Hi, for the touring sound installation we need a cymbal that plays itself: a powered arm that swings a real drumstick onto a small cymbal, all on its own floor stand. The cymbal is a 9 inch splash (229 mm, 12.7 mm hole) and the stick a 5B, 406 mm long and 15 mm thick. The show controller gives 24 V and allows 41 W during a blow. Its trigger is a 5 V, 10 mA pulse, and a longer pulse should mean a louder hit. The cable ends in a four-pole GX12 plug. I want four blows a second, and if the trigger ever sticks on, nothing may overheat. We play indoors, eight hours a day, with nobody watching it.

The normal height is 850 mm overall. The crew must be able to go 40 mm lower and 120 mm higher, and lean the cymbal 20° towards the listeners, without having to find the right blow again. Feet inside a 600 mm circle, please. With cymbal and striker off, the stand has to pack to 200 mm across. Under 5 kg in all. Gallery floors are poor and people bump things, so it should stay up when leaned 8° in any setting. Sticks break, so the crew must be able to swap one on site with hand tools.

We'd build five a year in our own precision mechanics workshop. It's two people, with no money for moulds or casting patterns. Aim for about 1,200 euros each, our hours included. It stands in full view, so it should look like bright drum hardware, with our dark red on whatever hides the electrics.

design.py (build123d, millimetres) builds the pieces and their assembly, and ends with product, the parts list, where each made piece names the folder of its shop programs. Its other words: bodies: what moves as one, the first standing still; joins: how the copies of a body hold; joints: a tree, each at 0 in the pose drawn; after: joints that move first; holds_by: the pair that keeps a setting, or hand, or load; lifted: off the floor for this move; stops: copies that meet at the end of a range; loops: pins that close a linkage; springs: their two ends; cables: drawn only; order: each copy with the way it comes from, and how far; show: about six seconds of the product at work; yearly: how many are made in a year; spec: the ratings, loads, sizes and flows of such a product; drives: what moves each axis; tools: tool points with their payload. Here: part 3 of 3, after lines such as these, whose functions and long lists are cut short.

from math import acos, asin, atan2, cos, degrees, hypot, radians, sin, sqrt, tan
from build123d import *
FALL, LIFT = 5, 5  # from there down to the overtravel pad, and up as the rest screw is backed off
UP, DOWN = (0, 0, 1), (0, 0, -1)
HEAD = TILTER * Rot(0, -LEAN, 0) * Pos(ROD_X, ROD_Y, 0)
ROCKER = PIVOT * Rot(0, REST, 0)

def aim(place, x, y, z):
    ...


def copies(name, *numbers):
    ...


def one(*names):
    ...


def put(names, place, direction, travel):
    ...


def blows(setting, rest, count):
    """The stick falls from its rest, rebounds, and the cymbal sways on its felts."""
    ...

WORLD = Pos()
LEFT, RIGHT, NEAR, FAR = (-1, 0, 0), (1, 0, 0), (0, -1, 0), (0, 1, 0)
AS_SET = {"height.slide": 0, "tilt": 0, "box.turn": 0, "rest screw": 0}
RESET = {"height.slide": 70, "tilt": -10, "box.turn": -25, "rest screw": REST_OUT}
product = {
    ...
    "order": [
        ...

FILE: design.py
        {"group": "holder", "steps": [
            {"put": ["Knuckle-1"]}, put("@rod", HEAD, UP, 120), put("Lower sleeve-1", HEAD, DOWN, 85), put("Knurled nut-1", HEAD, DOWN, 30),
            put("Stay plate-1", HEAD, FAR, 20), put(copies("Stay screw", 1, 2), HEAD, NEAR, 30),
            put("Stay post-1", HEAD, NEAR, 30), put("Post clamp-1", HEAD, NEAR, 20), put(copies("Post clamp screw", 1, 2), HEAD, NEAR, 25),
            put("Stay arm-1", HEAD, UP, 265), put("Arm screw-1", HEAD, UP, 25), put("Arm lock screw-1", HEAD, LEFT, 15)]},
        put("@holder", WORLD, NEAR, 45),
        put("Tilter washer-1", WORLD, NEAR, 22),
        put("Tilter spring-1", WORLD, NEAR, 22),
        put("Tilter wing nut-1", WORLD, NEAR, 22),
        put("Memory collar-1", HEAD, UP, 180),
        put("Memory screw-1", HEAD, NEAR, 10),
        put("Seat collar-1", HEAD, UP, 80),
        put("Seat set screw-1", HEAD, FAR, 10),
        *(put(name, HEAD, UP, 65) for name in one("Seat dish", "Cymbal sleeve", "Lower felt", "Cymbal", "Upper felt", "Cymbal washer", "Cymbal wing nut")),
        {"group": "board", "steps": [
            {"put": ["Driver board-1"]}, put(one("Supply header", "Coil header"), HEAD, NEAR, 12), put(one("Supply lead plug", "Coil lead plug"), HEAD, RIGHT, 12),
            put(copies("Board spacer", 1, 2, 3, 4), HEAD, FAR, 10), put(copies("Board screw", 1, 2, 3, 4), HEAD, NEAR, 10),
            put("Cover-1", HEAD, FAR, 45), put(copies("Spacer screw", 1, 2, 3, 4), HEAD, FAR, 12)]},
        {"group": "linkage", "steps": [{"put": ["Solenoid plunger-1"]}, put("Plunger clip-1", HEAD, NEAR, 15), put("Link-1", HEAD, UP, 12), put("Link pin-1", HEAD, FAR, 15)]},
        {"group": "rocker", "steps": [
            {"put": ["Cradle-1"]}, put(["Bearing outer ring-1", "Bearing inner ring-1"], HEAD, NEAR, 10), put(["Bearing outer ring-2", "Bearing inner ring-2"], HEAD, FAR, 10),
            put("Drumstick-1", ROCKER, UP, 15), put("Fork washer-1", ROCKER, UP, 10), put("Wave washer-5", ROCKER, UP, 10), put("Fork screw-1", ROCKER, UP, 25),
            put(copies("U-bolt", 1, 2), ROCKER, UP, 35), put(copies("U-bolt plate", 1, 2), ROCKER, DOWN, 10), put(copies("Wave washer", 1, 2, 3, 4), ROCKER, DOWN, 10),
            put(copies("U-bolt nut", 1, 2, 3, 4), ROCKER, DOWN, 10), put("@linkage", ROCKER, DOWN, 12), put("Link pin-2", HEAD, FAR, 15)]},
        {"group": "stops", "steps": [
            {"put": ["Stop block-1"]}, put(copies("Stop nut", 1, 2), HEAD, UP, 10), put(copies("Stop screw", 1, 2), HEAD, UP, 25), put(one("Buffer", "Overtravel pad"), HEAD, UP, 10)]},
        {"group": "striker", "steps": [
            {"put": ["Upright-1"]}, put("Pivot shaft-1", HEAD, FAR, 25), put("Pivot washer-1", HEAD, NEAR, 18), put("Pivot nut-1", HEAD, NEAR, 18),
            put("@stops", HEAD, FAR, 35), put(copies("Block screw", 1, 2), HEAD, NEAR, 18),
            put("@rocker", HEAD, FAR, 35), put("Shim-1", HEAD, FAR, 10), put("Shaft clip-1", HEAD, LEFT, 10), put("Spring seat-1", HEAD, DOWN, 35),
            put("Return spring-1", HEAD, DOWN, 35), put(one("Solenoid frame", "Solenoid coil"), HEAD, DOWN, 30), put(copies("Solenoid screw", 1, 2), HEAD, NEAR, 15)]},
        {"group": "bracket", "steps": [{"put": ["Clamp bracket-1"]}, put(copies("Bracket pin", 1, 2), HEAD, FAR, 12)]},
        # Both leads come with their plugs on: the socket's goes in with it, the coil's through the grommet. They are plugged in as the cover is offered up.
        {"group": "box", "steps": [
            {"put": ["Box-1"]}, *({"put": copies("Cover nut", k, k + 2, k + 4), "path": [aim(HEAD, 0, -5, 0), aim(HEAD, 0, 0, up), aim(HEAD, 0, 20, 0)]} for k, up in ((1, 15), (2, -15))),
            put("@bracket", HEAD, NEAR, 15), put(copies("Bracket screw", 1, 2, 3), HEAD, FAR, 55),
            put("Grommet-1", HEAD, UP, 10), {"put": ["Socket-1"], "path": [aim(HEAD, 0, 12, 0), aim(HEAD, 0, 0, 10), aim(HEAD, 0, 40, 0)]}, put("Socket nut-1", HEAD, NEAR, 12),
            {"put": ["Packing plate-1"], "path": [aim(HEAD, 0, 20, 0), aim(HEAD, 0, 0, -8), aim(HEAD, 0, 25, 0)]}, put(copies("Upright screw", 1, 2, 3), HEAD, NEAR, 15),
            put("@striker", HEAD, UP, 45), put(copies("Tongue screw", 1, 2), HEAD, FAR, 40),
            put("@board", HEAD, FAR, 45), put(copies("Cover screw", *range(1, 7)), HEAD, FAR, 12)]},
        put("@box", HEAD, FAR, 80),
        put(copies("Clamp strap", 1, 2), HEAD, NEAR, 15),
        put(copies("Strap screw", 1, 2, 3, 4), HEAD, NEAR, 25),
        put("Cable plug-1", HEAD, NEAR, 12),
    ],
    "show": [
        *blows(AS_SET, 0, 3),
        {"move": RESET, "seconds": 1},
        {"move": {"strike": -LIFT}, "seconds": 0.2},
        *blows(RESET, -LIFT, 3),
        {"move": {"strike": 0}, "seconds": 0.2},
        {"move": AS_SET, "seconds": 1},
    ],
    "spec": {
        "size": [None, None, 850],
        "grams": 4750,
        "volts": 24,
        "watts": 41,  # during a pulse; about 3 W on average at four blows a second
        "work": [{"drive": "plunger", "by": "motor", "out": "strike", "travel": LIFT + FALL, "newtons": 180, "rated": 7}],  # N mm at the stick, after the spring
    },
}
